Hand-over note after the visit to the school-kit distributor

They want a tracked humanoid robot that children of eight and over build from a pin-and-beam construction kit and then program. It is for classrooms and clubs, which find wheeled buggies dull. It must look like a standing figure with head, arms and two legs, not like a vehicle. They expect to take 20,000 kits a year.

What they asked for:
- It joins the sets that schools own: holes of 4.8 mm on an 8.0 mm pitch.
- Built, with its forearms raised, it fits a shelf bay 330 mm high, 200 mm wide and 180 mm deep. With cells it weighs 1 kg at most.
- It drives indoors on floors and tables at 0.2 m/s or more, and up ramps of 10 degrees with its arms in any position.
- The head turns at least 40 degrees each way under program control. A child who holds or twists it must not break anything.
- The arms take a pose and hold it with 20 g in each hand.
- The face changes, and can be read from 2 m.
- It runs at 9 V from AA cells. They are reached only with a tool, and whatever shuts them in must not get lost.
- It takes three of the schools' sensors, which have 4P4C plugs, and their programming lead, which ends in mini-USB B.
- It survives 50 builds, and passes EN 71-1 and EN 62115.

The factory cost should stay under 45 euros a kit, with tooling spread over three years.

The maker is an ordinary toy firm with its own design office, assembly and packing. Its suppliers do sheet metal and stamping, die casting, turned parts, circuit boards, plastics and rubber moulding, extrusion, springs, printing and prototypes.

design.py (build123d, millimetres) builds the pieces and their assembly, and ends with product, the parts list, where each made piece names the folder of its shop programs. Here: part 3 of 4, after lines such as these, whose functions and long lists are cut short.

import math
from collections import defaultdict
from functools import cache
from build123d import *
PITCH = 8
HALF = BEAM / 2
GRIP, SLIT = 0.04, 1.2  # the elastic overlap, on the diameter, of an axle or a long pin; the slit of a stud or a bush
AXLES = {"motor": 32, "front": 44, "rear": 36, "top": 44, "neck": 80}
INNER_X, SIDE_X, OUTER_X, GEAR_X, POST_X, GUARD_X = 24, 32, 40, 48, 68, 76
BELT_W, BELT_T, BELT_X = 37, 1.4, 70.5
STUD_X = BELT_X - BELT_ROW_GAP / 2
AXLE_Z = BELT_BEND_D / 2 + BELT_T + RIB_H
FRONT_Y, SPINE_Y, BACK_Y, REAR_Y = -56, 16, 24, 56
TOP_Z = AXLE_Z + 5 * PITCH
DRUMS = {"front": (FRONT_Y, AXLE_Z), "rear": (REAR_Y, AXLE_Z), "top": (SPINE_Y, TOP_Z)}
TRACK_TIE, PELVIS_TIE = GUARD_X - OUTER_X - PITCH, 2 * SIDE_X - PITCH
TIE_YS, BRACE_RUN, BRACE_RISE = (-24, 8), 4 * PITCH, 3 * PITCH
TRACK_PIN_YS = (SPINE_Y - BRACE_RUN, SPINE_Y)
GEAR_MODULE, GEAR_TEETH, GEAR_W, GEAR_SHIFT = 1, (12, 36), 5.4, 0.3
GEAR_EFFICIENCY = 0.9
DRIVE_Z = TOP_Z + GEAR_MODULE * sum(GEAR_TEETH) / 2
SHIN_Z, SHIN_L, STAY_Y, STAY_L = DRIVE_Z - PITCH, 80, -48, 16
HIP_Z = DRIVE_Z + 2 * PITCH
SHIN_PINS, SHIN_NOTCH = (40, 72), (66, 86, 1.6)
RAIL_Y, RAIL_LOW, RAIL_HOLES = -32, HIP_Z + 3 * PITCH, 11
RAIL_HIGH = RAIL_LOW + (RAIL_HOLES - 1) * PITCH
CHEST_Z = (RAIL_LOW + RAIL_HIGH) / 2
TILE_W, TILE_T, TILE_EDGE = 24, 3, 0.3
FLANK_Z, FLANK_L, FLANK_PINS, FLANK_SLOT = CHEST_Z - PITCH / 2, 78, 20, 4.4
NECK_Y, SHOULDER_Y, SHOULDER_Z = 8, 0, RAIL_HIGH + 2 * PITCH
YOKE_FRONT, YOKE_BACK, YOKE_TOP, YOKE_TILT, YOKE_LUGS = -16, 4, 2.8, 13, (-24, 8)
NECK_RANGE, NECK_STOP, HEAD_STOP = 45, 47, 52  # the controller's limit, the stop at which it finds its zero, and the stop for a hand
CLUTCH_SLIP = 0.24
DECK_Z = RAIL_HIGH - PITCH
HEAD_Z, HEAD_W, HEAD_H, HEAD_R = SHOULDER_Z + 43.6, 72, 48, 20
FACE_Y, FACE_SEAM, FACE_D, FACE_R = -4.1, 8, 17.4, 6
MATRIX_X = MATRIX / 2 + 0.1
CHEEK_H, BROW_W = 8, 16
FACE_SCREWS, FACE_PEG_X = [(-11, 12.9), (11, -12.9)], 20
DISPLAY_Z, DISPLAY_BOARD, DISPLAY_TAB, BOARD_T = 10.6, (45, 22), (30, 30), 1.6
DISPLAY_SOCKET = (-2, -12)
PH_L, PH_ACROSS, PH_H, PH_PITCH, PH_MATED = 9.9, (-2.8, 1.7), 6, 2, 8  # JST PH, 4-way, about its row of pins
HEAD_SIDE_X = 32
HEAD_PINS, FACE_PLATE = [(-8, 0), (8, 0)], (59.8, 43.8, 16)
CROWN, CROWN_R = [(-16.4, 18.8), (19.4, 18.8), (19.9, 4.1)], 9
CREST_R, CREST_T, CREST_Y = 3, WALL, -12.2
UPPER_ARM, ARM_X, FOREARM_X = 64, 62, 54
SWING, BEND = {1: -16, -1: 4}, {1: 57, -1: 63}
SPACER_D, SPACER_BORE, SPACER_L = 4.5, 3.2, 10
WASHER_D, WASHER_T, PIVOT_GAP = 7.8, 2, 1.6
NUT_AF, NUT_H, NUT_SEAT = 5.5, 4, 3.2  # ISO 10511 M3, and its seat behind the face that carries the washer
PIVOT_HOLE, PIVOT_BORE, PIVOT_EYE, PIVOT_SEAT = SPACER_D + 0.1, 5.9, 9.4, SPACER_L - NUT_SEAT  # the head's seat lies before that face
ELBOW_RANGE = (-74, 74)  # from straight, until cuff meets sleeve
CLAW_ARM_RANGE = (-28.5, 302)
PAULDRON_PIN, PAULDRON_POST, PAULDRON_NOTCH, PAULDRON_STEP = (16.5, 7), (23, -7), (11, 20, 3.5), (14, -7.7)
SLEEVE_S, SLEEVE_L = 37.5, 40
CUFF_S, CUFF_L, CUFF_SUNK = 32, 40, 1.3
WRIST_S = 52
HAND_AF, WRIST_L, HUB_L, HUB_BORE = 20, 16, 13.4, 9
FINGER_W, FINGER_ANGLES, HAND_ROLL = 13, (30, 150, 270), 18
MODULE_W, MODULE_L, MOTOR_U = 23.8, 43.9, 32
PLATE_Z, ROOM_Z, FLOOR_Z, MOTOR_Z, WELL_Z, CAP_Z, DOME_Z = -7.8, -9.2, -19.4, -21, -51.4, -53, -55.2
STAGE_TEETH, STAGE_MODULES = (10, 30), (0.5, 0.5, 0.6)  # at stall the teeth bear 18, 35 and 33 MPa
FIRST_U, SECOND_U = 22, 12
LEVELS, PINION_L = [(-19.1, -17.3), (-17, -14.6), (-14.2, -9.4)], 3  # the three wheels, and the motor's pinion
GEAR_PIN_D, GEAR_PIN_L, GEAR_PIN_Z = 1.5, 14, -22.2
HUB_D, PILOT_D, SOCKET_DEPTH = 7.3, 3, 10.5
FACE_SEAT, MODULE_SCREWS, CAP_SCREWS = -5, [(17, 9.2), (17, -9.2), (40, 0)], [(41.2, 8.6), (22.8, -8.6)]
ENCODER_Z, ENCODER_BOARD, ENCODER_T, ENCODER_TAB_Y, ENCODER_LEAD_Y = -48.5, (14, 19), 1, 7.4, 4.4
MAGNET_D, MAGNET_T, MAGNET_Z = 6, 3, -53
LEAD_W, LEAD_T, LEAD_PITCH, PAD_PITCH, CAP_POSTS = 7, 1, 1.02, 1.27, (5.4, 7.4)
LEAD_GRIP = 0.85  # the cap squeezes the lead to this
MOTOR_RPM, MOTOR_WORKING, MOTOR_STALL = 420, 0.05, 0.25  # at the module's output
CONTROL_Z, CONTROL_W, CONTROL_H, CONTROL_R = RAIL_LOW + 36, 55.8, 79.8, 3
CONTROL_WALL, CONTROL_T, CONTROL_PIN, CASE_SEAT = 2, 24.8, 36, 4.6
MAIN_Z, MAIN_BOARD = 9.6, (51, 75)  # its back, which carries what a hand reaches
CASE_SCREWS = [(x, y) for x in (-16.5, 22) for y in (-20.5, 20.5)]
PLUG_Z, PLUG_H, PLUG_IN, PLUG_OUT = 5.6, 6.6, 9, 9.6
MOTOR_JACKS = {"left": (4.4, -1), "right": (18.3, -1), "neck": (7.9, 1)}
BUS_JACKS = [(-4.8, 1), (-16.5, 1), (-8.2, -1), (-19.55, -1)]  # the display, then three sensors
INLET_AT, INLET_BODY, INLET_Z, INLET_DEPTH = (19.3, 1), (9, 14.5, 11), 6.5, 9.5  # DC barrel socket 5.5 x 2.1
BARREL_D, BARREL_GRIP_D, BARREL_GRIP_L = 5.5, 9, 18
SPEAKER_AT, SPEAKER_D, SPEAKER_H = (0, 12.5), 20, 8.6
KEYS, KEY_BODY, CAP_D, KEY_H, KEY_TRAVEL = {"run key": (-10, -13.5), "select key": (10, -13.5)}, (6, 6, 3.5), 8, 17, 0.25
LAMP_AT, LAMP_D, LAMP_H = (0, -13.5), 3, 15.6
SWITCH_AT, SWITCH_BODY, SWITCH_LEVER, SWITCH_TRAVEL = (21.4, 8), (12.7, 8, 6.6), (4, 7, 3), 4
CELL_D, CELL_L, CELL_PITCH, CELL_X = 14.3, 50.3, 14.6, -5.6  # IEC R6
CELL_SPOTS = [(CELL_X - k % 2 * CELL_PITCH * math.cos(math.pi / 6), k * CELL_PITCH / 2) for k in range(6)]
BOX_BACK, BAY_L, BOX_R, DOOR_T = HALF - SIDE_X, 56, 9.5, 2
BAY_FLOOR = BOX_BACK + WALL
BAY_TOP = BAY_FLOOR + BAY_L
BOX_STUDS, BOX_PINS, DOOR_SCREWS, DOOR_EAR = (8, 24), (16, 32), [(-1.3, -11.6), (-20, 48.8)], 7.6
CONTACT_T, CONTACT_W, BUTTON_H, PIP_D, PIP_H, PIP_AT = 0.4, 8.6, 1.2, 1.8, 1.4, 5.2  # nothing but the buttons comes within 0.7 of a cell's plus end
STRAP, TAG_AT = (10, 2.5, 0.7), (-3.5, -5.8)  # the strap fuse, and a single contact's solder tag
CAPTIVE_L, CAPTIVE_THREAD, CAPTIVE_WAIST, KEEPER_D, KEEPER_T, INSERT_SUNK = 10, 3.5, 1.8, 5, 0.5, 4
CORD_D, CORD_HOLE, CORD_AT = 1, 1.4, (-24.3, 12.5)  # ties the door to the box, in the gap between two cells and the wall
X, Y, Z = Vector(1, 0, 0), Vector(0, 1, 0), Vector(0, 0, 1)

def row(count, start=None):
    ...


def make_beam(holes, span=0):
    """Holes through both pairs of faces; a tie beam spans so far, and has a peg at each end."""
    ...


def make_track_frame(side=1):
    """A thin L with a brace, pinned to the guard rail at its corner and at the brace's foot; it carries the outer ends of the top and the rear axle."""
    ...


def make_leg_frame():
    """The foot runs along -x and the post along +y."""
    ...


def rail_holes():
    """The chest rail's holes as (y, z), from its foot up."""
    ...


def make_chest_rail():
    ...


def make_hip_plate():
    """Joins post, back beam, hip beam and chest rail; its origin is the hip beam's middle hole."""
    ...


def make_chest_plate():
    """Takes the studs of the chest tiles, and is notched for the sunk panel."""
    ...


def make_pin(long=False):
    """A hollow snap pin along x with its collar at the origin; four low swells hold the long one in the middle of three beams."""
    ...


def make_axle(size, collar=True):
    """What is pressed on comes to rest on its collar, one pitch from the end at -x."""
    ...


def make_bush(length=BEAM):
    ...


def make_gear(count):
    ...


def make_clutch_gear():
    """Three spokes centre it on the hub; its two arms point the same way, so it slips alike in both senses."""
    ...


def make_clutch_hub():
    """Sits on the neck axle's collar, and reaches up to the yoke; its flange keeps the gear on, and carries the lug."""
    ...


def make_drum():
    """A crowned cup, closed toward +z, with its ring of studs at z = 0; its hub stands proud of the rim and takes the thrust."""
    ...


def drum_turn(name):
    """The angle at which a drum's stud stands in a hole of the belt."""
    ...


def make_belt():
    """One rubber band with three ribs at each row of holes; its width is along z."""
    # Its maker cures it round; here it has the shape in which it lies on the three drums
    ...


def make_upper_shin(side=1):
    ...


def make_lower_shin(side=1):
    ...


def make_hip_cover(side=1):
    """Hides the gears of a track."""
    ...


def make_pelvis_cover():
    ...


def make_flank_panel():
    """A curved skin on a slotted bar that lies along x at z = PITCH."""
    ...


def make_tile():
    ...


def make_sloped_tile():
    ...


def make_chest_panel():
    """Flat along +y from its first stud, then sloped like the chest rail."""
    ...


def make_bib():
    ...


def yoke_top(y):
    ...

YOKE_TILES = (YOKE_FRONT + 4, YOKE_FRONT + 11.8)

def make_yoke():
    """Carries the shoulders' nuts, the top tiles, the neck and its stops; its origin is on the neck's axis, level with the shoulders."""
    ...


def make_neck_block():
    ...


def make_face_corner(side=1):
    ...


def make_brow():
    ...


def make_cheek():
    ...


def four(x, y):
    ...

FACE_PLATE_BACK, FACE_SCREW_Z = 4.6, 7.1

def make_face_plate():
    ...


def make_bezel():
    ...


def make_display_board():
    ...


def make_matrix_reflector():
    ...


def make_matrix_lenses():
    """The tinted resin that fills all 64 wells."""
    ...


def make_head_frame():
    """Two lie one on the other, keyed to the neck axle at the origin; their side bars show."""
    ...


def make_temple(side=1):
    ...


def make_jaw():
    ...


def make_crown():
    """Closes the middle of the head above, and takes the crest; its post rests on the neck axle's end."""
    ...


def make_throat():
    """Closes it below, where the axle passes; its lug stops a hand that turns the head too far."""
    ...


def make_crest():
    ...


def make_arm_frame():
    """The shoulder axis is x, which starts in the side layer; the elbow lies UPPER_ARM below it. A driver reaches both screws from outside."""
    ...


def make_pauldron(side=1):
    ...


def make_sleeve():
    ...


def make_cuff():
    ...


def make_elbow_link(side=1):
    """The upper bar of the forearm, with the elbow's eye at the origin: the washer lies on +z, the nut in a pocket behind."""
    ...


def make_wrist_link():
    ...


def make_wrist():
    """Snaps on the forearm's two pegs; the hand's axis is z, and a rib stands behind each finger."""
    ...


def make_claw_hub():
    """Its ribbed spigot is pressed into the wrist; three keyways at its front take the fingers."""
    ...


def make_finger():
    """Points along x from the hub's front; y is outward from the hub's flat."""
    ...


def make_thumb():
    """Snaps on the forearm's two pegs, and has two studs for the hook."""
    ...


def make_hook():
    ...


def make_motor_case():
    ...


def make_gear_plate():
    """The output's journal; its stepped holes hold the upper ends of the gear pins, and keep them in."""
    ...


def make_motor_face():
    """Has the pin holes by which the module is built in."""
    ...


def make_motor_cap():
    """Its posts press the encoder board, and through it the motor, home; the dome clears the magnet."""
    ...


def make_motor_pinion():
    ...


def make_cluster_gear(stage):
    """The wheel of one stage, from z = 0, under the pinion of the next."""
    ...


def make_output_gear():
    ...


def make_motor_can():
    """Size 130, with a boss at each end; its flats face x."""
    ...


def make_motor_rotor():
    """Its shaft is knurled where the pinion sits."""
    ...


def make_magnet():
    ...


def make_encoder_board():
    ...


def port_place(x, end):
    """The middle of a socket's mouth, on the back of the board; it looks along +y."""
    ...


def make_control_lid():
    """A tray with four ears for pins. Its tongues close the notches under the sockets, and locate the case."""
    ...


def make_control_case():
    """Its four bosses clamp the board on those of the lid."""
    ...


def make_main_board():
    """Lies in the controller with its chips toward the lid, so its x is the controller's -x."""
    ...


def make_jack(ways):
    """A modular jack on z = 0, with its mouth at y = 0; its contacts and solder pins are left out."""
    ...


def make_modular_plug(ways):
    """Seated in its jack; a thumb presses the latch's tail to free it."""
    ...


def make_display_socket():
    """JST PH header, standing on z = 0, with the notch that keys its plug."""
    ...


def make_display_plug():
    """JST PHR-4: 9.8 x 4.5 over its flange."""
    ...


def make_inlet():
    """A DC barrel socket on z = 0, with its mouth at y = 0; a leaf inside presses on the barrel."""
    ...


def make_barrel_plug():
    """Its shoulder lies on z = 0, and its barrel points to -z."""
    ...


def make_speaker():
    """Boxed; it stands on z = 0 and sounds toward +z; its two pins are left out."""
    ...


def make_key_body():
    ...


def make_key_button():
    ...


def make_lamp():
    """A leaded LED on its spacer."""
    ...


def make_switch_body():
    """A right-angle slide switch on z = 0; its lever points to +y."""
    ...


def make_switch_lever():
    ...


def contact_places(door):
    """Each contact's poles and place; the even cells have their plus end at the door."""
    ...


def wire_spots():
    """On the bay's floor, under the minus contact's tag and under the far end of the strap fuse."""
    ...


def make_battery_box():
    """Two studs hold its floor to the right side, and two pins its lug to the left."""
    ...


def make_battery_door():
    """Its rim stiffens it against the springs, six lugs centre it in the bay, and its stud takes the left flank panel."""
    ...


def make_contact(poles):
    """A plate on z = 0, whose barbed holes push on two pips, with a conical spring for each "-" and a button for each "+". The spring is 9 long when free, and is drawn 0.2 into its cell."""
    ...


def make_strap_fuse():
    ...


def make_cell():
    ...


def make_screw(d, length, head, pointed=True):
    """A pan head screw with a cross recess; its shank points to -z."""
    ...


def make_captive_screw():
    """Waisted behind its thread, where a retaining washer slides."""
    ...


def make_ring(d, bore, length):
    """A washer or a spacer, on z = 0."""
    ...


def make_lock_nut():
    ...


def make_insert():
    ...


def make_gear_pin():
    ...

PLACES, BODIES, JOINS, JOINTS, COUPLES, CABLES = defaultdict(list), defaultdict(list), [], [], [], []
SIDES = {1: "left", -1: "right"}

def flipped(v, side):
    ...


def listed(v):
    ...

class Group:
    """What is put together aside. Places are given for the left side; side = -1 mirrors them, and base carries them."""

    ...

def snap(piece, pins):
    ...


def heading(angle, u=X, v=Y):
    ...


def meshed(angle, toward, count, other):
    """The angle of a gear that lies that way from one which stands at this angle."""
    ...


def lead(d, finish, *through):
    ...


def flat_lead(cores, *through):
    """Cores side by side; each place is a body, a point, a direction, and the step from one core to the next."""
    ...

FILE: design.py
def motor_module(name, face, output_x):
    """A closed module with its face on that plane, and its output's cross turned to output_x."""
    g = Group(f"{name} module", base=face.location)
    shafts = [f"{name} {part}" for part in ("output", "second shaft", "first shaft", "rotor")]
    places, turns = (0, SECOND_U, FIRST_U, MOTOR_U), [math.atan2(output_x.dot(face.y_dir), output_x.dot(face.x_dir))]
    for _ in STAGE_MODULES:
        turns.append(meshed(turns[-1], 0, *STAGE_TEETH[::-1]))
    on = lambda k, z: g.at((places[k], 0, z), heading(turns[k]))

    motor = Group(f"{name} motor", base=face.location)
    can, rotor = motor.copy("Motor can", g.at((MOTOR_U, 0, MOTOR_Z))), motor.copy("Motor rotor", on(3, MOTOR_Z), shafts[3])
    motor.step([can, rotor], None, 0)
    board = motor.put("Encoder board", g.at((MOTOR_U, 0, ENCODER_Z + ENCODER_T), -X, -Z), -Z, solder=[can])
    motor.put("Encoder magnet", on(3, MAGNET_Z), -Z, body=shafts[3], glue=[rotor])

    case = g.put("Motor case", g.at((0, 0, 0)))
    g.take(motor, -Z, 45)
    gears = [g.put("Motor pinion", on(3, LEVELS[0][0]), Z, body=shafts[3], press=[rotor])]  # against an anvil under the shaft's rear end
    g.put("Motor cap", g.at((0, 0, 0)), -Z)
    g.several("Short screw", [g.at((x, y, CAP_Z), X, -Z) for x, y in CAP_SCREWS], -Z)
    g.several("Gear pin", [g.at((u, 0, GEAR_PIN_Z)) for u in places[1:3]], Z, press=[case])
    # Pins, journals and teeth are greased with a silicone grease that ABS bears, NLGI 2
    gears.append(g.put("First gear", on(2, LEVELS[0][0]), Z, body=shafts[2]))
    gears.append(g.put("Second gear", on(1, LEVELS[1][0]), Z, body=shafts[1]))
    gears.append(g.put("Output gear", on(0, 0), Z, body=shafts[0]))
    g.put("Gear plate", g.at((0, 0, 0)), Z)
    g.face = g.put("Motor face", g.at((0, 0, 0)), Z)
    g.several("Long screw", [g.at((x, y, FACE_SEAT)) for x, y in MODULE_SCREWS], Z)

    for shaft, u in zip(shafts, places):
        g.hinge(shaft, (u, 0, LEVELS[1][0]), Vector([abs(c) for c in face.z_dir]))
    for k in range(len(STAGE_MODULES)):
        COUPLES.append({"follows": shafts[k + 1], "drive": shafts[k], "ratio": -STAGE_TEETH[1] / STAGE_TEETH[0], "between": [gears[2 - k], gears[3 - k]]})
    g.output, g.shaft, g.motor = gears[-1], shafts[0], [can, rotor]
    outlet = [(ENCODER_LEAD_Y, ENCODER_Z - LEAD_T / 2, PAD_PITCH), (MODULE_W / 2 - 0.7, WELL_Z + LEAD_GRIP / 2, LEAD_PITCH)]
    g.outlet = [("frame", g.point((MOTOR_U, y, z)), face.y_dir, face.x_dir * pitch) for y, z, pitch in outlet]
    return g


def drive(name, module, pinion, wheel):
    """The 12 to 36 stage between a module and what it turns."""
    ratio = GEAR_TEETH[1] / GEAR_TEETH[0]
    COUPLES.append({"follows": module.shaft, "drive": name, "ratio": -ratio, "between": [pinion, wheel]})
    rated, peak = (round(GEAR_EFFICIENCY * ratio * torque, 3) for torque in (MOTOR_WORKING, MOTOR_STALL))
    return {"joint": name, "by": module.motor, "rated": rated, "peak": peak, "speed": 6 * MOTOR_RPM / ratio}


DRUM_COLOURS = {1: ("Yellow", "Dark", "Yellow"), -1: ("Dark", "Yellow", "Grey")}


def shin(s):
    """The sloping beam with its two fairings; a stay from the toe beam sets its angle."""
    g = Group(f"{SIDES[s]} shin", side=s)
    knee = Vector(OUTER_X, SPINE_Y, SHIN_Z)
    span = math.dist((SPINE_Y, SHIN_Z), (STAY_Y, AXLE_Z))
    slope = math.asin((SHIN_Z - AXLE_Z) / span) - math.acos((SHIN_L**2 + span**2 - STAY_L**2) / (2 * SHIN_L * span))
    along, out, hand = heading(slope, -Y, -Z), heading(slope, Z, -Y), SIDES[s].title()
    g.beam, g.end = g.put("Grey beam 11", g.at(knee + along * SHIN_L / 2, along, X)), knee + along * SHIN_L
    for kind, distance, way in zip(("upper", "lower"), SHIN_PINS, (out, -X)):
        pins = g.pins([(knee + along * distance, g.beam)], way, "Yellow pin")
        g.put(f"{hand} {kind} shin", g.at(knee, along, way), way, snap=pins)
    return g


def robot_side(s):
    """One side of the frame, from the shoulder down, with its motor and track."""
    g, name = Group(f"{SIDES[s]} side", side=s), SIDES[s]
    side, outer = (lambda y, z: Vector(SIDE_X, y, z)), (lambda y, z: Vector(OUTER_X, y, z))
    flat = lambda p: g.at(p, Y, s * X)
    upright = lambda kind, y, low, holes, x=SIDE_X: (f"{kind} beam {holes}", g.at((x, y, low + (holes - 1) * PITCH / 2), Z, X))
    knee_z, waist_z = TOP_Z - PITCH, HIP_Z + PITCH

    leg = g.put("Leg frame", flat(side(SPINE_Y, AXLE_Z)))
    pins = g.pins([(side(SPINE_Y, z), leg) for z in (knee_z, RAIL_LOW - PITCH, RAIL_LOW + PITCH)], Y)
    thigh = g.put(*upright("Grey", BACK_Y, knee_z, 7), Y, snap=pins[:1])
    g.back = g.put(*upright("Yellow", BACK_Y, waist_z, 13), Y, snap=pins[1:])
    pins = g.pins([(side(SPINE_Y, z), leg) for z in (waist_z, RAIL_LOW)], -Y)
    g.upright = g.put(*upright("Grey", NECK_Y, waist_z, 13), -Y, snap=pins)
    # The beam that carries the flank panel is short on the left, where it leaves the battery door free
    holes, top = (3 if s > 0 else 9), DECK_Z - PITCH
    pins = g.pins([(side(NECK_Y, z), g.upright) for z in (top, top - (3 - s) * PITCH)], -Y)
    g.flank = g.put(*upright("Grey", 0, top - (holes - 1) * PITCH, holes), -Y, snap=pins)

    hip = Group(f"{name} hip", side=s)
    plate = hip.put("Hip plate", flat(outer(0, DRIVE_Z)))
    pins = hip.pins([(outer(*p), plate) for p in (rail_holes()[1], (0, DRIVE_Z), (0, DRIVE_Z + PITCH), (SPINE_Y, HIP_Z), (BACK_Y, HIP_Z))], -X, "Yellow pin")
    g.rail = hip.put("Chest rail", flat(side(RAIL_Y, CHEST_Z)), -X, snap=pins[:1])
    hip.put(*upright("Yellow", 0, DRIVE_Z - PITCH, 3), -X, snap=pins[1:3])
    g.take(hip, X)
    snap(leg, pins[3:4])
    snap(thigh, pins[4:])

    turns = {drum: heading(drum_turn(drum), Y, Z) for drum in DRUMS}
    pinion_x = heading(meshed(drum_turn("top"), math.pi / 2, *GEAR_TEETH[::-1]), Y, Z)
    g.module = module = motor_module(name, Plane((s * (SIDE_X - PITCH + HALF), SPINE_Y, DRIVE_Z), Y if s > 0 else Z, s * X), pinion_x)
    pins = g.pins([(side(SPINE_Y, DRIVE_Z + PITCH), leg), (side(BACK_Y, DRIVE_Z + PITCH), thigh), (side(BACK_Y, DRIVE_Z), thigh)], -X)
    g.take(module, -X)
    snap(module.face, pins)
    pins = g.pins([(side(BACK_Y, z), thigh) for z in row(2, TOP_Z)], -X)
    g.put(*upright("Grey", BACK_Y, knee_z, 3, INNER_X), -X, snap=pins)

    sloping = shin(s)
    pins = g.pins([(side(SPINE_Y, SHIN_Z), leg)] + [(side(y, AXLE_Z), leg) for y in (-40, -8, SPINE_Y)], X)
    g.take(sloping, X, 30)
    snap(sloping.beam, pins[:1])
    toe = g.put("Grey beam 15", g.at(outer((FRONT_Y + REAR_Y) / 2, AXLE_Z), Y, X), X, snap=pins[1:])
    heel = outer(STAY_Y, AXLE_Z)
    pins = g.pins([(heel, toe), (sloping.end, sloping.beam)], X)
    g.put("Grey beam 3", g.at((heel + sloping.end) / 2 + X * PITCH, sloping.end - heel, X), X, snap=pins)

    gear_x = GEAR_X - HALF + 0.1 + GEAR_W / 2
    shaft = lambda x, p, turn: g.at((x, *p), X, turn)
    wheel = lambda x, p, turn, way=X: g.at((x, *p), turn, way)
    motor_at, start = (SPINE_Y, DRIVE_Z), SIDE_X - PITCH / 2 - SOCKET_DEPTH
    axle = g.put("Axle 32", shaft(start + AXLES["motor"] / 2, motor_at, pinion_x), X, 40, module.shaft, press=[module.output])
    pinion = g.put("Gear 12", wheel(gear_x, motor_at, pinion_x), X, body=module.shaft, press=[axle])

    bodies = {"front": f"{name} idler", "rear": f"{name} track", "top": f"{name} drive drum"}
    axles, drums = {}, {}
    for drum, inmost, bush_x in (("front", OUTER_X, GEAR_X), ("rear", OUTER_X, GEAR_X), ("top", SIDE_X, OUTER_X)):
        centre = inmost + (AXLES[drum] - PITCH) / 2
        axles[drum] = g.put(f"Axle {AXLES[drum]}", shaft(centre, DRUMS[drum], turns[drum]), X, 25, bodies[drum])
        g.put("Bush", wheel(bush_x, DRUMS[drum], turns[drum]), X, 50, bodies[drum], press=[axles[drum]])
        g.hinge(bodies[drum], (STUD_X, *DRUMS[drum]), X)
    gear = g.put("Gear 36", wheel(gear_x, DRUMS["top"], turns["top"]), X, 40, bodies["top"], press=[axles["top"]])
    g.put(f"{name.title()} hip cover", g.at(outer(0, DRIVE_Z + PITCH), -Z, X), X, press=[plate])
    for drum, colour in zip(DRUMS, DRUM_COLOURS[s]):
        drums[drum] = g.put(f"{colour} drum", wheel(STUD_X, DRUMS[drum], turns[drum], -X), X, 40, bodies[drum], press=[axles[drum]])
    g.put("Half bush", wheel(POST_X + HALF / 2, DRUMS["front"], turns["front"]), X, body=bodies["front"], press=[axles["front"]])
    ties = g.several("Tie beam 3", [g.at(((OUTER_X + GUARD_X) / 2, y, AXLE_Z)) for y in TIE_YS], X, snap=[toe])

    guard = Group(f"{name} guard", side=s)
    rail = guard.put("Yellow beam 11", g.at((GUARD_X, FRONT_Y + 5 * PITCH, AXLE_Z), Y, X), snap=ties)
    pins = guard.pins([((GUARD_X, y, AXLE_Z), rail) for y in TRACK_PIN_YS], -X, "Yellow pin")
    guard.put(f"{name.title()} track frame", g.at((POST_X, SPINE_Y, AXLE_Z), Y, X), -X, snap=pins)
    g.take(guard, X)
    belt = g.put("Belt", g.at((BELT_X, 0, 0), Y, s * X), X, 50)

    for drum in ("front", "top"):
        COUPLES.append({"follows": bodies[drum], "drive": bodies["rear"], "between": [drums[drum], drums["rear"]], "belt": belt})
    # The motor turns the top drum, and the belt the other two; the drive is listed at the rear one
    g.drive = {**drive(bodies["top"], module, pinion, gear), "joint": bodies["rear"]}
    g.wheels = [[bodies[drum], drums[drum]] for drum in ("front", "rear")]
    return g


def core():
    """The deck under the shoulders, with the neck's drive and the yoke."""
    g = Group("core")
    pinion_y, deck = NECK_Y - (DRIVE_Z - TOP_Z), (-24, NECK_Y)
    pinion_x = heading(meshed(0, -math.pi / 2, *GEAR_TEETH[::-1]))
    g.module = module = motor_module("neck", Plane((0, pinion_y, DECK_Z - PITCH + HALF), Y, Z), pinion_x)
    g.take(module)
    pins = g.pins([((x, y, DECK_Z - PITCH), module.face) for x, y in ((0, deck[0]), *((s * PITCH, y) for y in (deck[1], pinion_y) for s in SIDES))], Z)
    beams = [g.put(kind, g.at((0, y, DECK_Z)), Z, snap=held) for kind, y, held in zip(("Grey beam 7", "Tie beam 7"), deck, (pins[:1], pins[1:3]))]
    g.put("Grey beam 3", g.at((0, pinion_y, DECK_Z)), Z, snap=pins[3:])  # the pinion's bearing
    g.deck, g.cross, g.ties, lugs = *beams, {}, []
    for s in SIDES:
        pins = g.pins([((s * INNER_X, y, DECK_Z), beam) for y, beam in zip(deck, beams)], Z)
        g.ties[s] = g.put("Grey beam 9", g.at((s * INNER_X, 0, RAIL_HIGH), Y, X), Z, snap=pins)
        lugs += g.pins([((s * INNER_X, NECK_Y + y, RAIL_HIGH), g.ties[s]) for y in YOKE_LUGS], Z)

    gear_z, start = RAIL_HIGH - HALF + 0.1 + GEAR_W / 2, DECK_Z - PITCH / 2
    axle = g.put("Axle 32", g.at((0, pinion_y, start - SOCKET_DEPTH + AXLES["motor"] / 2), Z, pinion_x), Z, body=module.shaft, press=[module.output])
    pinion = g.put("Gear 12", g.at((0, pinion_y, gear_z), pinion_x), Z, body=module.shaft, press=[axle])
    g.axle = g.put("Axle 80", g.at((0, NECK_Y, start + AXLES["neck"] / 2), Z, X), Z, body="neck")
    clutch = Group("clutch", "neck")
    hub = clutch.put("Clutch hub", g.at((0, NECK_Y, RAIL_HIGH - HALF)), press=[g.axle])
    gear = clutch.put("Clutch gear", g.at((0, NECK_Y, gear_z)), -Z)
    g.take(clutch, Z, 80)
    shoulders = Group("yoke")
    g.yoke = shoulders.put("Yoke", g.at((0, NECK_Y, SHOULDER_Z)), snap=lugs)
    nuts = [g.at((s * (SIDE_X + HALF - NUT_SEAT), SHOULDER_Y, SHOULDER_Z), Z, -s * X) for s in SIDES]
    shoulders.several("Lock nut", nuts, -Z)  # two ribs keep each in its slot while the screw is out
    g.take(shoulders, Z, 70)
    g.put("Neck block", g.at((0, NECK_Y, SHOULDER_Z + YOKE_TOP)), Z, 60, press=[g.yoke])
    for colour, y in zip(("Yellow", "Blue"), YOKE_TILES):
        g.several(f"{colour} sloped tile", [g.at((s * TILE_W, NECK_Y + y, SHOULDER_Z + yoke_top(y))) for s in SIDES], Z, press=[g.yoke])
    g.hinge("neck", (0, NECK_Y, SHOULDER_Z), Z, range=[-NECK_RANGE, NECK_RANGE])
    g.drive = {**drive("neck", module, pinion, gear), "peak": CLUTCH_SLIP}
    return g

def chest(g, plate, deck):
    """Panels and tiles, pressed on from the front."""
    front = lambda x, z, turn=1: g.at((x, RAIL_Y - HALF, z), turn * X, -Y)
    top, low = CHEST_Z + 2 * PITCH, CHEST_Z - 2 * PITCH
    g.put("Bib", g.at((0, RAIL_Y + PITCH, DECK_Z), X, -Y), -Y, 30, press=[deck])
    g.several("White chest panel", [front(s * TILE_W, z, turn) for s in SIDES for z, turn in ((top, 1), (low, -1))], -Y, 30, press=[plate])
    g.put("Yellow chest panel", front(0, low, -1), -Y, 30, press=[plate])
    for d in row(3):
        g.several("White tile", [front(s * TILE_W, CHEST_Z + d, s) for s in SIDES], -Y, press=[plate])
    for colour, d in zip(("Grey", "White", "White", "Yellow"), row(4, -PITCH)):
        g.put(f"{colour} tile", front(0, CHEST_Z + d), -Y, press=[plate])


def face():
    g = Group("face", "neck", base=Plane((0, FACE_Y, HEAD_Z), X, -Y).location)
    display = Group("display", "neck", base=g.base)
    board = display.put("Display board", g.at((0, 0, DISPLAY_Z)))
    for s in SIDES:
        place = g.at((s * MATRIX_X, 0, DISPLAY_Z + BOARD_T))
        display.step([display.copy("Matrix reflector", place, solder=[board]), display.copy("Matrix lenses", place)], Z, 20)
    g.port = g.at((*DISPLAY_SOCKET, DISPLAY_Z), X, -Z)
    socket = display.put("Display socket", g.port, -Z, solder=[board])

    g.plate = g.put("Face plate", g.at((0, 0, 0)))
    g.take(display, Z)
    turns = [g.at((0, 0, 0), s * X) for s in SIDES]
    for kind, x in (("Face corner", 0), ("Mirrored face corner", 0), ("Cheek", 0), ("Brow", 0), ("Brow", -BROW_W)):
        g.several(kind, [turn * Pos(x, 0) for turn in turns], Z, press=[g.plate])
    g.put("Bezel", g.at((0, 0, 0)), Z)
    g.several("Long screw", [g.at((x, y, FACE_SCREW_Z), X, -Z) for x, y in FACE_SCREWS], -Z)
    g.put("Display plug", g.port, -Z, press=[socket])  # held by its contacts and a friction lock
    return g


def head(axle):
    g, front = Group("head", "neck"), face()
    g.take(front)
    g.port = front.port
    frames = [g.put("Head frame", g.at((0, NECK_Y, HEAD_Z + d)), Y, snap=[front.plate], press=[axle]) for d in row(2)]
    for frame, way in zip(frames, (-Z, Z)):
        centre = Vector(0, NECK_Y, HEAD_Z) + way * PITCH / 2
        for s in SIDES:
            bar = centre + X * s * HEAD_SIDE_X - Y * PITCH
            kind, along = (f"{SIDES[s].title()} temple", -Y) if way.Z > 0 else ("Jaw", s * Y)
            g.put(kind, g.at(bar, along, way), way, snap=g.pins([(bar, frame)], way, "Yellow pin" if way.Z > 0 else "Pin"))
    low, centre = (Vector(0, NECK_Y, HEAD_Z + d) for d in row(2))
    g.put("Throat", g.at(low, -X, -Z), -Z, snap=g.pins([(low + Vector(*p), frames[0]) for p in HEAD_PINS], -Z))
    cover = g.put("Crown", g.at(centre), Z, press=frames[1:])
    g.several("Crest", [g.at(centre + Vector(s * BROW_W / 2, CREST_Y, CROWN[0][1])) for s in SIDES], Z, press=[cover])
    return g


def forearm(s, elbow, angle):
    g = Group(f"{SIDES[s]} forearm", f"{SIDES[s]} elbow", s)
    along, top = heading(angle, -Z, -Y), heading(angle, -Y, Z)
    spot = lambda far, high=0: elbow + along * far + top * high
    g.link = g.put(f"{SIDES[s].title()} elbow link", g.at(elbow, along, X))
    g.put("Lock nut", g.at(elbow + X * (HALF - NUT_SEAT), along, -X), -X, press=[g.link])
    pins = g.pins([(spot(CUFF_S + d, PITCH / 2), g.link) for d in (-PITCH, PITCH)], -top)
    bars = [g.link, g.put("Wrist link", g.at(spot(0, -PITCH / 2), along, top), -top, snap=pins)]
    hand = spot(WRIST_S + PITCH / 2)
    if s > 0:
        thumb = g.put("Thumb", g.at(hand, X, along), along, snap=bars)
        g.grip = g.put("Hook", g.at(hand, X, -top), X, press=[thumb])
    else:
        wrist = g.put("Wrist", g.at(hand, s * X, along), along, snap=bars)
        seat = hand + along * (WRIST_L - HALF)
        across = heading(math.radians(HAND_ROLL), X, top)
        g.grip = g.put("Claw hub", g.at(seat, s * across, along), along, press=[wrist])
        outward = [heading(math.radians(a + HAND_ROLL), X, top) for a in FINGER_ANGLES]
        g.several("Finger", [g.at(seat + along * HUB_L + out * HAND_AF / 2, along, s * along.cross(out)) for out in outward], along, press=[g.grip])
    for bar, k in zip(bars, (1, -1)):
        centre, way = spot(CUFF_S, k * PITCH / 2), top * k
        g.put("Cuff", g.at(centre, s * X.cross(way), way), way, snap=g.pins([(centre, bar)], way, "Yellow pin"))
    g.tool = {"on": g.grip, "at": g.point(hand + along * 20), "payload_kg": 0.02}
    return g


def pivot(g, centre, out, body, limb, way):
    """The spacer, with the washer stretched on it, and then the limb come that way to a joint whose inner eye is at centre; the screw goes in from outside."""
    face, sleeve = centre + out * HALF, Group(f"{limb.name} pivot", body, g.side)
    sleeve.put("Pivot spacer", g.at(face - out * NUT_SEAT, Y, out))
    washer = sleeve.put("Friction washer", g.at(face + out * (PIVOT_GAP - WASHER_T) / 2, Y, out), -out)
    g.take(sleeve, way)
    g.take(limb, way, 30)
    g.put("Pivot screw", g.at(face + out * PIVOT_SEAT, Y, out), out, 45, body)
    return washer


def arm(robot, s):
    name, swing = SIDES[s], math.radians(SWING[s])
    g = Group(f"{name} arm", f"{name} shoulder", s)
    up, front = heading(swing, Z, Y), heading(swing, -Y, Z)
    shoulder = Vector(SIDE_X, SHOULDER_Y, SHOULDER_Z)
    spot = lambda out, high: shoulder + X * out + up * high
    frame = g.put("Arm frame", g.at(shoulder, X, s * front))
    elbow, sleeve = spot(FOREARM_X - SIDE_X, -UPPER_ARM), spot(FOREARM_X - SIDE_X, -SLEEVE_S)
    pauldrons = {k: ("Pauldron" if k == s else "Mirrored pauldron", g.at(shoulder, X, front * k)) for k in (1, -1)}
    sleeves = {k: (f"{colour} sleeve", g.at(sleeve, -up * k * s, front * k)) for k, colour in ((1, "Dark"), (-1, "White"))}
    for shells, hole, kind in ((pauldrons, spot(*PAULDRON_PIN), "Yellow long pin"), (sleeves, sleeve, "Long pin")):
        behind = g.put(*shells[-1], -front)
        pin = g.pins([(hole, frame)], front, kind)
        snap(behind, pin)
        g.put(*shells[1], front, snap=pin)
    lower = forearm(s, elbow, swing + math.radians(BEND[s]))
    elbow_washer = pivot(g, elbow, X, lower.body, lower, -X)
    washer = pivot(robot, flipped(shoulder, s), s * X, "frame", g, s * X)
    g.hinge(g.body, shoulder, -X, holds_by=[washer, frame], **({} if s > 0 else {"range": list(CLAW_ARM_RANGE)}))
    # The elbow has its whole range once the hand is clear of the hip
    bend = [end - BEND[s] for end in ELBOW_RANGE]
    g.hinge(lower.body, elbow, -X, g.body, range=bend, after={g.body: 110}, holds_by=[elbow_washer, frame])
    return lower.tool


def slide(name, place, way, travel):
    """The moving part of a bought switch."""
    JOINTS.append({"name": name, "type": "slide", "on": "frame", "moves": name, "at": listed(place.position), "axis": listed(way), "range": [0, travel]})


def controller():
    g = Group("controller", base=Plane((0, BACK_Y + PITCH - HALF, CONTROL_Z), -X, Y).location)
    main = Group("main board", base=g.base)
    board = main.put("Main board", g.at((0, 0, MAIN_Z), -X, -Z))
    ports = {name: ("Motor socket", at) for name, at in MOTOR_JACKS.items()} | {"battery": ("Power socket", INLET_AT)}
    ports |= {name: ("Bus socket", at) for name, at in zip(("display", 1, 2, 3), BUS_JACKS)}
    g.ports = {name: g.base * port_place(*at) for name, (_, at) in ports.items()}
    g.sockets = {name: main.put(kind, g.ports[name], Z, solder=[board]) for name, (kind, _) in ports.items()}
    main.put("Speaker", g.at((*SPEAKER_AT, MAIN_Z)), Z, solder=[board])
    main.put("Status lamp", g.at((*LAMP_AT, MAIN_Z)), Z, solder=[board])
    for name, at in KEYS.items():
        key = g.at((*at, MAIN_Z))
        main.step([main.copy("Key body", key, solder=[board]), main.copy("Key button", key, name)], Z, 20)
        slide(name, key, -Y, KEY_TRAVEL)
    switch = g.at((*SWITCH_AT, MAIN_Z), -Y)
    main.step([main.copy("Switch body", switch, solder=[board]), main.copy("Switch lever", switch, "switch")], Z, 20)
    slide("switch", switch, -Z, SWITCH_TRAVEL)

    g.lid = g.put("Controller lid", g.at((0, 0, 0)))
    g.take(main, Z)
    g.put("Controller case", g.at((0, 0, 0)), Z)
    g.several("Long screw", [g.at((x, y, CASE_SEAT), X, -Z) for x, y in CASE_SCREWS], -Z)
    return g


def battery_box():
    """The box with its contacts and fuse, and its door with the two screws that stay in it."""
    base, kinds = Plane((0, 0, RAIL_LOW), Y, X).location, {"+-": "Double contact", "-": "Minus contact", "+": "Plus contact"}
    g, g_door = Group("battery box", base=base), Group("battery door", base=base)
    g.box, g.door = g.put("Battery box", base), g_door.put("Battery door", base)
    g.several("Insert", [g.at((x, y, BAY_TOP - INSERT_SUNK)) for x, y in DOOR_SCREWS], Z, press=[g.box])  # melted in
    contacts = [g.put(kinds[poles], base * place, Z, 60, press=[g.box]) for poles, place in contact_places(False)]
    g.put("Strap fuse", base * contact_places(False)[-1][1] * Pos(0, TAG_AT[1], CONTACT_T), Z, 60, solder=contacts[-1:])
    g_door.several("Double contact", [base * place for _, place in contact_places(True)], -Z, press=[g.door])
    for x, y in DOOR_SCREWS:
        screw = g_door.put("Door screw", g.at((x, y, BAY_TOP + DOOR_T)), Z)
        g_door.put("Retaining washer", g.at((x, y, BAY_TOP), X, -Z), -Z, press=[screw])
    ends = [(BAY_TOP - BUTTON_H - CELL_L, Z), (BAY_FLOOR + BUTTON_H + CELL_L, -Z)]
    g.cells, g.lid = [g.at((*spot, ends[k % 2][0]), X, ends[k % 2][1]) for k, spot in enumerate(CELL_SPOTS)], g_door
    return g


# Where the leads run, as point, direction and the way across their cores; each has slack to be unplugged, and twists so that pad 1 of its board reaches pin 1 of its jack
MOTOR_WAYS = {
    "left": [((-19, 48.5, 101), X, Y), ((-11, 46.5, 101), X, (0.5, 0.85, 0))],
    "right": [
        ((19, 32.5, 117), -X, Z), ((8, 32.5, 117), -X, Z - Y), ((-4, 32.5, 117), -X, -Y), ((-13, 32.5, 113), -X - Z, (0.4, -0.8, -0.4)),
        ((-18, 32.7, 105), -Z, (1, -0.3, 0)), ((-18.3, 38, 100), Y, X), ((-18.3, 43.3, 105), Z, X),
    ],
    "neck": [((-16, 16, 146), Z, Y), ((-16, 23, 180), Z, Y), ((-16, 23, 207), Z, Y), ((-12.5, 26, 221), (0.2, 0.7, 1), (-0.8, 0.6, -0.25)), ((-9, 36, 224.5), (0.1, 1, -0.2), -X)],
}
DISPLAY_WAY = [("neck", (-9, 0.5, 250.5), (-1, 0.3, -0.2), (0.2, 0.5, 0.8)), ("neck", (-18, 8, 249), Y, Z), ("neck", (-21, 22, 245), (-0.2, 1, -0.5), (0, 0.45, 0.9))]
DISPLAY_WAY += [("frame", (-28, 43, 230), (0, 1, -0.7), (0, 0.6, 0.8)), ("frame", (-17, 54, 220), (1, 0, -0.2), (0.1, 0.6, 0.8)), ("frame", (-1, 48, 218), (1, -0.8, -0.4), (0.6, 0.6, 0.5))]
# The battery door's cord, from its knot behind the box's floor to the one at the end of its slack, which lies in the door's rim
CORD_WAY = [((-29, -24.3, 137.5), X), ((31.5, -24.3, 137.5), X), ((35, -18, 147), (0, 0.3, 1)), ((35, -12.5, 154.5), Y), ((35, -7, 148), -Z), ((32.3, -7, 127), -Z)]
BATTERY_WAY = [((-32.5, -11, 168), Z), ((-27, -10, 178), (1, 0.2, 0.3)), ((-19, 3, 183), (0.1, 1, 0.3)), ((-18.9, 16, 194), Z), ((-18.9, 16, 219), Z), ((-19.3, 31, 230), Y)]


def wire_up(g, box, cells, modules, display):
    """The last step: each lead's plug goes into its socket at the controller's top or bottom."""
    for name, kind in (*((name, "Motor plug") for name in MOTOR_JACKS), ("display", "Bus plug")):
        port = Plane(box.ports[name])
        g.put(kind, box.ports[name], port.y_dir, 12, snap=[box.sockets[name]])
        if name in modules:
            cores, start, way = 6, modules[name].outlet, [("frame", *place) for place in MOTOR_WAYS[name]]
        else:
            cores, start, way = 4, [("neck", (display * Pos(0, 0, PH_MATED)).position, Y, X * PH_PITCH)], DISPLAY_WAY
        way = [(body, p, along, Vector(across).normalized() * LEAD_PITCH) for body, p, along, across in way]
        tail = port.from_local_coords((0, PLUG_OUT, PLUG_Z))
        flat_lead(cores, *start, *way, ("frame", tail, -port.y_dir, X * math.copysign(LEAD_PITCH, way[-1][3].X)))
    barrel = box.ports["battery"] * Location((0, 0, INLET_Z), (-90, 0, 0))
    g.put("Power plug", barrel, Z, 15, press=[box.sockets["battery"]])
    for spot, s, colour in zip(wire_spots(), (1, -1), ("black", "red")):
        start = Vector(cells.point(spot))
        rise = [(start + X * CONTACT_T * (s < 0), -X), (Vector(BOX_BACK - 0.5, start.Y, start.Z), -X), (Vector(-SIDE_X - 0.5, start.Y, start.Z + 4), Z)]
        pair = [(Vector(p) + Vector(0, 0.7, -0.7 * (abs(Vector(way).Y) > 0.5)) * s, way) for p, way in BATTERY_WAY]
        lead(1.2, f"{colour} plastic", *(("frame", *place) for place in (*rise, *pair, (barrel.position + Vector(0, -0.7 * s, BARREL_GRIP_L), -Z))))


def build_robot():
    g, middle, box, cells = Group("robot"), core(), controller(), battery_box()
    sides = {s: robot_side(s) for s in SIDES}
    left, right = sides.values()
    g.take(middle)
    for s in (-1, 1):
        pins = g.pins([((s * INNER_X, y, RAIL_HIGH), middle.ties[s]) for y in (RAIL_Y, BACK_Y)], s * X)
        g.take(sides[s], s * X, 70)
        snap(sides[s].rail, pins[:1])
        snap(sides[s].back, pins[1:])
        snap(sides[s].upright, [middle.cross])
        if s < 0:
            plate = g.put("Chest plate", g.at((0, RAIL_Y, CHEST_Z), X, -Y), X, 80, snap=[left.rail, right.rail])
            pelvis = g.put("Tie beam 7", g.at((0, 0, HIP_Z)), X, 80, snap=[left.rail, right.rail])
            g.take(cells, X, 80)
            JOINS.append([cells.box, right.flank, "press"])
            snap(left.upright, g.pins([((INNER_X, NECK_Y, RAIL_LOW + y), cells.box) for y in BOX_PINS], X))
    for place in cells.cells:
        g.put("Cell", place, X, 70)
    g.take(cells.lid, X)
    lead(CORD_D, "white plastic", *(("frame", *place) for place in CORD_WAY))
    for s, side in sides.items():
        pins = g.pins([((s * SIDE_X, 0, FLANK_Z + d * FLANK_PINS), side.flank) for d in ((1,) if s > 0 else (1, -1))], s * X)
        g.put("Flank panel", g.at((s * SIDE_X, 0, FLANK_Z), -s * Z, s * X), s * X, snap=pins, press=[cells.door] * (s > 0))
    pins = g.pins([((x, BACK_Y, CONTROL_Z + z), sides[math.copysign(1, x)].back) for x, z in four(SIDE_X, CONTROL_PIN)], Y)
    g.take(box, Y)
    snap(box.lid, pins)
    g.put("Pelvis cover", g.at((0, 0, HIP_Z), X, -Y), -Y, 40, snap=g.pins([((0, 0, HIP_Z), pelvis)], -Y))
    chest(g, plate, middle.deck)
    top = head(middle.axle)
    g.take(top, Z, 40)
    g.tools = [arm(g, s) for s in SIDES]
    wire_up(g, box, cells, {"left": left.module, "right": right.module, "neck": middle.module}, top.port)
    g.drives = [part.drive for part in (left, right, middle)]
    g.wheels = left.wheels + right.wheels
    return g


YELLOW, WHITE, GREY, DARK, BLACK, ORANGE, BLUE, SILVER = "#f5c800", "#e8eaec", "#8d9094", "#55575a", "#1c1c1e", "#f07f22", "#2a9be0", "#b0a8a5"


def moulded(folder, colour, material="ABS"):
    return {"folder": folder, "material": material, "finish": f"{colour} plastic"}


def acetal(folder, colour):
    return moulded(folder, colour, "acetal (POM)")


def circuit(folder):
    return {"folder": folder, "material": "FR4"}


def bought(name, material, finish, grams):
    return {"bought": name, "material": material, "finish": finish, "grams": grams}


def springy(piece):
    return {**piece, "flexible": True}


if __name__ == "__main__":
    robot = build_robot()
    assembly = Compound(children=[
        *[place * make_beam(3) for place in PLACES["Grey beam 3"]],  # Grey beam 3
        *[place * make_beam(3) for place in PLACES["Yellow beam 3"]],  # Yellow beam 3
        *[place * make_beam(7) for place in PLACES["Grey beam 7"]],  # Grey beam 7
        *[place * make_beam(9) for place in PLACES["Grey beam 9"]],  # Grey beam 9
        *[place * make_beam(11) for place in PLACES["Grey beam 11"]],  # Grey beam 11
        *[place * make_beam(11) for place in PLACES["Yellow beam 11"]],  # Yellow beam 11
        *[place * make_beam(13) for place in PLACES["Grey beam 13"]],  # Grey beam 13
        *[place * make_beam(13) for place in PLACES["Yellow beam 13"]],  # Yellow beam 13
        *[place * make_beam(15) for place in PLACES["Grey beam 15"]],  # Grey beam 15
        *[place * make_beam(3, TRACK_TIE) for place in PLACES["Tie beam 3"]],  # Tie beam 3
        *[place * make_beam(7, PELVIS_TIE) for place in PLACES["Tie beam 7"]],  # Tie beam 7
        *[place * make_track_frame(1) for place in PLACES["Left track frame"]],  # Left track frame
        *[place * make_track_frame(-1) for place in PLACES["Right track frame"]],  # Right track frame
        *[place * make_leg_frame() for place in PLACES["Leg frame"]],  # Leg frame
        *[place * make_chest_rail() for place in PLACES["Chest rail"]],  # Chest rail
        *[place * make_hip_plate() for place in PLACES["Hip plate"]],  # Hip plate
        *[place * make_chest_plate() for place in PLACES["Chest plate"]],  # Chest plate
        *[place * make_pin() for place in PLACES["Pin"]],  # Pin
        *[place * make_pin() for place in PLACES["Yellow pin"]],  # Yellow pin
        *[place * make_pin(long=True) for place in PLACES["Long pin"]],  # Long pin
        *[place * make_pin(long=True) for place in PLACES["Yellow long pin"]],  # Yellow long pin
        *[place * make_axle(32, collar=False) for place in PLACES["Axle 32"]],  # Axle 32
        *[place * make_axle(36) for place in PLACES["Axle 36"]],  # Axle 36
        *[place * make_axle(44) for place in PLACES["Axle 44"]],  # Axle 44
        *[place * make_axle(80) for place in PLACES["Axle 80"]],  # Axle 80
        *[place * make_bush() for place in PLACES["Bush"]],  # Bush
        *[place * make_bush(HALF) for place in PLACES["Half bush"]],  # Half bush
        *[place * make_gear(12) for place in PLACES["Gear 12"]],  # Gear 12
        *[place * make_gear(36) for place in PLACES["Gear 36"]],  # Gear 36
        *[place * make_clutch_gear() for place in PLACES["Clutch gear"]],  # Clutch gear
        *[place * make_clutch_hub() for place in PLACES["Clutch hub"]],  # Clutch hub
        *[place * make_drum() for place in PLACES["Yellow drum"]],  # Yellow drum
        *[place * make_drum() for place in PLACES["Dark drum"]],  # Dark drum
        *[place * make_drum() for place in PLACES["Grey drum"]],  # Grey drum
        *[place * make_belt() for place in PLACES["Belt"]],  # Belt
        *[place * make_upper_shin(1) for place in PLACES["Left upper shin"]],  # Left upper shin
        *[place * make_lower_shin(1) for place in PLACES["Left lower shin"]],  # Left lower shin
        *[place * make_hip_cover(1) for place in PLACES["Left hip cover"]],  # Left hip cover
        *[place * make_temple(1) for place in PLACES["Left temple"]],  # Left temple
        *[place * make_upper_shin(-1) for place in PLACES["Right upper shin"]],  # Right upper shin
        *[place * make_lower_shin(-1) for place in PLACES["Right lower shin"]],  # Right lower shin
        *[place * make_hip_cover(-1) for place in PLACES["Right hip cover"]],  # Right hip cover
        *[place * make_temple(-1) for place in PLACES["Right temple"]],  # Right temple
        *[place * make_pelvis_cover() for place in PLACES["Pelvis cover"]],  # Pelvis cover
        *[place * make_flank_panel() for place in PLACES["Flank panel"]],  # Flank panel
        *[place * make_tile() for place in PLACES["White tile"]],  # White tile
        *[place * make_tile() for place in PLACES["Grey tile"]],  # Grey tile
        *[place * make_tile() for place in PLACES["Yellow tile"]],  # Yellow tile
        *[place * make_sloped_tile() for place in PLACES["Yellow sloped tile"]],  # Yellow sloped tile
        *[place * make_sloped_tile() for place in PLACES["Blue sloped tile"]],  # Blue sloped tile
        *[place * make_chest_panel() for place in PLACES["White chest panel"]],  # White chest panel
        *[place * make_chest_panel() for place in PLACES["Yellow chest panel"]],  # Yellow chest panel
        *[place * make_bib() for place in PLACES["Bib"]],  # Bib
        *[place * make_yoke() for place in PLACES["Yoke"]],  # Yoke
        *[place * make_neck_block() for place in PLACES["Neck block"]],  # Neck block
        *[place * make_face_corner(1) for place in PLACES["Face corner"]],  # Face corner
        *[place * make_face_corner(-1) for place in PLACES["Mirrored face corner"]],  # Mirrored face corner
        *[place * make_brow() for place in PLACES["Brow"]],  # Brow
        *[place * make_cheek() for place in PLACES["Cheek"]],  # Cheek
        *[place * make_face_plate() for place in PLACES["Face plate"]],  # Face plate
        *[place * make_bezel() for place in PLACES["Bezel"]],  # Bezel
        *[place * make_head_frame() for place in PLACES["Head frame"]],  # Head frame
        *[place * make_jaw() for place in PLACES["Jaw"]],  # Jaw
        *[place * make_crown() for place in PLACES["Crown"]],  # Crown
        *[place * make_throat() for place in PLACES["Throat"]],  # Throat
        *[place * make_crest() for place in PLACES["Crest"]],  # Crest
        *[place * make_arm_frame() for place in PLACES["Arm frame"]],  # Arm frame
        *[place * make_pauldron(1) for place in PLACES["Pauldron"]],  # Pauldron
        *[place * make_pauldron(-1) for place in PLACES["Mirrored pauldron"]],  # Mirrored pauldron
        *[place * make_sleeve() for place in PLACES["Dark sleeve"]],  # Dark sleeve
        *[place * make_sleeve() for place in PLACES["White sleeve"]],  # White sleeve
        *[place * make_cuff() for place in PLACES["Cuff"]],  # Cuff
        *[place * make_elbow_link(1) for place in PLACES["Left elbow link"]],  # Left elbow link
        *[place * make_elbow_link(-1) for place in PLACES["Right elbow link"]],  # Right elbow link
        *[place * make_wrist_link() for place in PLACES["Wrist link"]],  # Wrist link
        *[place * make_wrist() for place in PLACES["Wrist"]],  # Wrist
        *[place * make_claw_hub() for place in PLACES["Claw hub"]],  # Claw hub
        *[place * make_finger() for place in PLACES["Finger"]],  # Finger
        *[place * make_thumb() for place in PLACES["Thumb"]],  # Thumb
        *[place * make_hook() for place in PLACES["Hook"]],  # Hook
        *[place * make_motor_case() for place in PLACES["Motor case"]],  # Motor case
        *[place * make_gear_plate() for place in PLACES["Gear plate"]],  # Gear plate
        *[place * make_motor_face() for place in PLACES["Motor face"]],  # Motor face
        *[place * make_motor_cap() for place in PLACES["Motor cap"]],  # Motor cap
        *[place * make_motor_pinion() for place in PLACES["Motor pinion"]],  # Motor pinion
        *[place * make_cluster_gear(0) for place in PLACES["First gear"]],  # First gear
        *[place * make_cluster_gear(1) for place in PLACES["Second gear"]],  # Second gear
        *[place * make_output_gear() for place in PLACES["Output gear"]],  # Output gear
        *[place * make_control_lid() for place in PLACES["Controller lid"]],  # Controller lid
        *[place * make_control_case() for place in PLACES["Controller case"]],  # Controller case
        *[place * make_battery_box() for place in PLACES["Battery box"]],  # Battery box
        *[place * make_battery_door() for place in PLACES["Battery door"]],  # Battery door
        *[place * make_main_board() for place in PLACES["Main board"]],  # Main board
        *[place * make_display_board() for place in PLACES["Display board"]],  # Display board
        *[place * make_encoder_board() for place in PLACES["Encoder board"]],  # Encoder board
        *[place * make_motor_can() for place in PLACES["Motor can"]],  # Motor can
        *[place * make_motor_rotor() for place in PLACES["Motor rotor"]],  # Motor rotor
        *[place * make_magnet() for place in PLACES["Encoder magnet"]],  # Encoder magnet
        *[place * make_gear_pin() for place in PLACES["Gear pin"]],  # Gear pin
        *[place * make_screw(2.2, 6.5, 4.2) for place in PLACES["Short screw"]],  # Short screw
        *[place * make_screw(2.2, 9.5, 4.2) for place in PLACES["Long screw"]],  # Long screw
        *[place * make_captive_screw() for place in PLACES["Door screw"]],  # Door screw
        *[place * make_ring(KEEPER_D, CAPTIVE_WAIST - GRIP, KEEPER_T) for place in PLACES["Retaining washer"]],  # Retaining washer
        *[place * make_screw(3, 16, 5.6, pointed=False) for place in PLACES["Pivot screw"]],  # Pivot screw
        *[place * make_ring(SPACER_D, SPACER_BORE, SPACER_L) for place in PLACES["Pivot spacer"]],  # Pivot spacer
        *[place * make_lock_nut() for place in PLACES["Lock nut"]],  # Lock nut
        *[place * make_ring(WASHER_D, SPACER_D - 0.1, WASHER_T) for place in PLACES["Friction washer"]],  # Friction washer
        *[place * make_insert() for place in PLACES["Insert"]],  # Insert
        *[place * make_cell() for place in PLACES["Cell"]],  # Cell
        *[place * make_contact("+-") for place in PLACES["Double contact"]],  # Double contact
        *[place * make_contact("-") for place in PLACES["Minus contact"]],  # Minus contact
        *[place * make_contact("+") for place in PLACES["Plus contact"]],  # Plus contact
        *[place * make_strap_fuse() for place in PLACES["Strap fuse"]],  # Strap fuse
        *[place * make_matrix_reflector() for place in PLACES["Matrix reflector"]],  # Matrix reflector
        *[place * make_matrix_lenses() for place in PLACES["Matrix lenses"]],  # Matrix lenses
        *[place * make_jack(6) for place in PLACES["Motor socket"]],  # Motor socket
        *[place * make_modular_plug(6) for place in PLACES["Motor plug"]],  # Motor plug
        *[place * make_jack(4) for place in PLACES["Bus socket"]],  # Bus socket
        *[place * make_modular_plug(4) for place in PLACES["Bus plug"]],  # Bus plug
        *[place * make_display_socket() for place in PLACES["Display socket"]],  # Display socket
        *[place * make_display_plug() for place in PLACES["Display plug"]],  # Display plug
        *[place * make_inlet() for place in PLACES["Power socket"]],  # Power socket
        *[place * make_barrel_plug() for place in PLACES["Power plug"]],  # Power plug
        *[place * make_key_body() for place in PLACES["Key body"]],  # Key body
        *[place * make_key_button() for place in PLACES["Key button"]],  # Key button
        *[place * make_lamp() for place in PLACES["Status lamp"]],  # Status lamp
        *[place * make_speaker() for place in PLACES["Speaker"]],  # Speaker
        *[place * make_switch_body() for place in PLACES["Switch body"]],  # Switch body
        *[place * make_switch_lever() for place in PLACES["Switch lever"]],  # Switch lever
    ])

    motor = "brushed DC motor FK-130, 9 V, 11340 rpm, stall 11.6 mN m, two shaft ends, one knurled"
    matrix, switch = "blue LED dot matrix 8 x 8, 21 mm, 5 mA", "slide switch 12.7 x 8 x 6.6, 3 A, right-angle"
    key = "tactile switch 6 x 6, through-hole, 1.6 N, 17 high with its round cap"
    door_thread = {"male": True, "d": 2.5, "pitch": 0.45, "from": [0, 0, CAPTIVE_THREAD - CAPTIVE_L], "to": [0, 0, -CAPTIVE_L]}
    product = {
        "name": "Tracked humanoid of a pin-and-beam robot kit",
        "yearly": 20000,
        "pieces": {
            "Grey beam 3": moulded("beam_3", GREY),
            "Yellow beam 3": moulded("beam_3", YELLOW),
            "Grey beam 7": moulded("beam_7", GREY),
            "Grey beam 9": moulded("beam_9", GREY),
            "Grey beam 11": moulded("beam_11", GREY),
            "Yellow beam 11": moulded("beam_11", YELLOW),
            "Grey beam 13": moulded("beam_13", GREY),
            "Yellow beam 13": moulded("beam_13", YELLOW),
            "Grey beam 15": moulded("beam_15", GREY),
            "Tie beam 3": moulded("tie_beam_3", GREY),
            "Tie beam 7": moulded("tie_beam_7", GREY),
            "Left track frame": moulded("left_track_frame", GREY),
            "Right track frame": moulded("right_track_frame", GREY),
            "Leg frame": moulded("leg_frame", GREY),
            "Chest rail": moulded("chest_rail", YELLOW),
            "Hip plate": moulded("hip_plate", GREY),
            "Chest plate": moulded("chest_plate", GREY),
            "Pin": acetal("pin", GREY),
            "Yellow pin": acetal("pin", YELLOW),
            "Long pin": acetal("long_pin", BLACK),
            "Yellow long pin": acetal("long_pin", YELLOW),
            "Axle 32": acetal("axle_32", DARK),
            "Axle 36": acetal("axle_36", DARK),
            "Axle 44": moulded("axle_44", DARK, "PA6-GF30"),
            "Axle 80": moulded("axle_80", DARK, "PA6-GF30"),
            "Bush": acetal("bush", GREY),
            "Half bush": acetal("half_bush", GREY),
            "Gear 12": acetal("gear_12", GREY),
            "Gear 36": acetal("gear_36", GREY),
            "Clutch gear": acetal("clutch_gear", WHITE),
            "Clutch hub": moulded("clutch_hub", GREY, "PA6"),
            "Yellow drum": moulded("drum", YELLOW),
            "Dark drum": moulded("drum", DARK),
            "Grey drum": moulded("drum", GREY),
            "Belt": {"folder": "belt", "material": "rubber", "finish": "#2b2b2d rubber"},
            "Left upper shin": moulded("left_upper_shin", YELLOW),
            "Left lower shin": moulded("left_lower_shin", YELLOW),
            "Left hip cover": moulded("left_hip_cover", WHITE),
            "Left temple": moulded("left_temple", YELLOW),
            "Right upper shin": moulded("right_upper_shin", YELLOW),
            "Right lower shin": moulded("right_lower_shin", YELLOW),
            "Right hip cover": moulded("right_hip_cover", WHITE),
            "Right temple": moulded("right_temple", YELLOW),
            "Pelvis cover": moulded("pelvis_cover", GREY),
            "Flank panel": moulded("flank_panel", YELLOW),
            "White tile": moulded("tile", WHITE),
            "Grey tile": moulded("tile", GREY),
            "Yellow tile": moulded("tile", YELLOW),
            "Yellow sloped tile": moulded("sloped_tile", YELLOW),
            "Blue sloped tile": moulded("sloped_tile", BLUE),
            "White chest panel": moulded("chest_panel", WHITE),
            "Yellow chest panel": moulded("chest_panel", YELLOW),
            "Bib": moulded("bib", DARK),
            "Yoke": moulded("yoke", BLACK),
            "Neck block": moulded("neck_block", GREY),
            "Face corner": moulded("face_corner", WHITE),
            "Mirrored face corner": moulded("mirrored_face_corner", WHITE),
            "Brow": moulded("brow", YELLOW),
            "Cheek": moulded("cheek", SILVER),
            "Face plate": moulded("face_plate", GREY),
            "Bezel": moulded("bezel", BLACK),
            "Head frame": moulded("head_frame", GREY),
            "Jaw": moulded("jaw", WHITE),
            "Crown": moulded("crown", WHITE),
            "Throat": moulded("throat", WHITE),
            "Crest": moulded("crest", DARK),
            "Arm frame": moulded("arm_frame", DARK),
            "Pauldron": moulded("pauldron", YELLOW),
            "Mirrored pauldron": moulded("mirrored_pauldron", YELLOW),
            "Dark sleeve": moulded("sleeve", DARK),
            "White sleeve": moulded("sleeve", WHITE),
            "Cuff": moulded("cuff", YELLOW),
            "Left elbow link": moulded("left_elbow_link", DARK),
            "Right elbow link": moulded("right_elbow_link", DARK),
            "Wrist link": moulded("wrist_link", DARK),
            "Wrist": moulded("wrist", SILVER),
            "Claw hub": moulded("claw_hub", SILVER),
            "Finger": moulded("finger", ORANGE),
            "Thumb": moulded("thumb", GREY),
            "Hook": moulded("hook", SILVER),
            "Motor case": moulded("motor_case", DARK),
            "Gear plate": acetal("gear_plate", DARK),
            "Motor face": moulded("motor_face", DARK),
            "Motor cap": moulded("motor_cap", DARK),
            "Motor pinion": acetal("motor_pinion", WHITE),
            "First gear": moulded("first_gear", WHITE, "PA6"),
            "Second gear": acetal("second_gear", WHITE),
            "Output gear": moulded("output_gear", ORANGE, "PA6"),
            "Controller lid": moulded("controller_lid", WHITE),
            "Controller case": moulded("controller_case", WHITE),
            "Battery box": moulded("battery_box", DARK),
            "Battery door": moulded("battery_door", GREY),
            "Main board": circuit("main_board"),
            "Display board": circuit("display_board"),
            "Encoder board": circuit("encoder_board"),
            "Motor can": bought(motor, "steel DC01", "zinc steel", 13),
            "Motor rotor": bought(motor, "steel DC01", "copper", 6),
            "Encoder magnet": bought("ring magnet 6 x 2 x 3, magnetised across", "NdFeB", "nickel", 0.6),
            "Gear pin": {"bought": "ISO2338 1.5x14"},
            "Short screw": {"bought": "TAPPING 2.2x6.5"},
            "Long screw": {"bought": "TAPPING 2.2x9.5"},
            "Door screw": {**bought("captive pan head screw M2.5 x 10, waisted, 3.5 of thread", "steel DC01", "zinc steel", 0.45), "threads": [door_thread]},
            "Retaining washer": springy(bought("nylon retaining washer for M2.5, 5 x 0.5", "PA6", "white plastic", 0.01)),
            "Pivot screw": {"bought": "ISO7045 M3x16", "finish": "blackened steel"},
            "Pivot spacer": bought("round spacer M3 x 10, bore 3.2, outside 4.5, steel", "steel DC01", "zinc steel", 0.6),
            "Lock nut": {"bought": "ISO10511 M3"},
            "Friction washer": bought("rubber washer 4.4 x 7.8 x 2, 70 Shore A", "rubber", "black rubber", 0.08),
            "Insert": {"bought": "INSERT M2.5x4"},
            "Cell": {"bought": "CELL AA", "grams": 23},
            "Double contact": springy(bought("battery contact AA, spring and button", "spring steel", "nickel", 1.1)),
            "Minus contact": springy(bought("battery contact AA, spring, with solder tag", "spring steel", "nickel", 0.7)),
            "Plus contact": bought("battery contact AA, button, with solder tag", "spring steel", "nickel", 0.4),
            "Strap fuse": bought("resettable strap fuse (PTC) 10 x 2.5, holds 1.75 A, 15 V", "nickel silver", "nickel", 0.1),
            "Matrix reflector": bought(matrix, "PC", "#2c2c2e plastic", 1.5),
            "Matrix lenses": bought(matrix, "epoxy", "#28c4f0 plastic", 2),
            "Motor socket": bought("modular jack RJ12 6P6C for boards, latch up, 1.5 A", "PBT-GF30", "black plastic", 2.4),
            "Motor plug": bought("modular plug RJ12 6P6C, 1.5 A", "PC", "#d8dde0 plastic", 1.2),
            "Bus socket": bought("modular jack RJ10 4P4C for boards, latch up, 1.5 A", "PBT-GF30", "black plastic", 2),
            "Bus plug": bought("modular plug RJ10 4P4C, 1.5 A", "PC", "#d8dde0 plastic", 1),
            "Display socket": bought("connector JST PH 4-way, 2 A", "PA6", "white plastic", 0.2),
            "Display plug": bought("plug JST PHR-4, 2 A", "PA6", "white plastic", 0.2),
            "Power socket": bought("DC power jack 5.5 x 2.1, two pins, 2.5 A", "PBT-GF30", "black plastic", 1.6),
            "Power plug": bought("DC barrel plug 5.5 x 2.1, straight, 2.5 A", "PVC", "black plastic", 2.5),
            "Key body": bought(key, "PA6", "black plastic", 0.25),
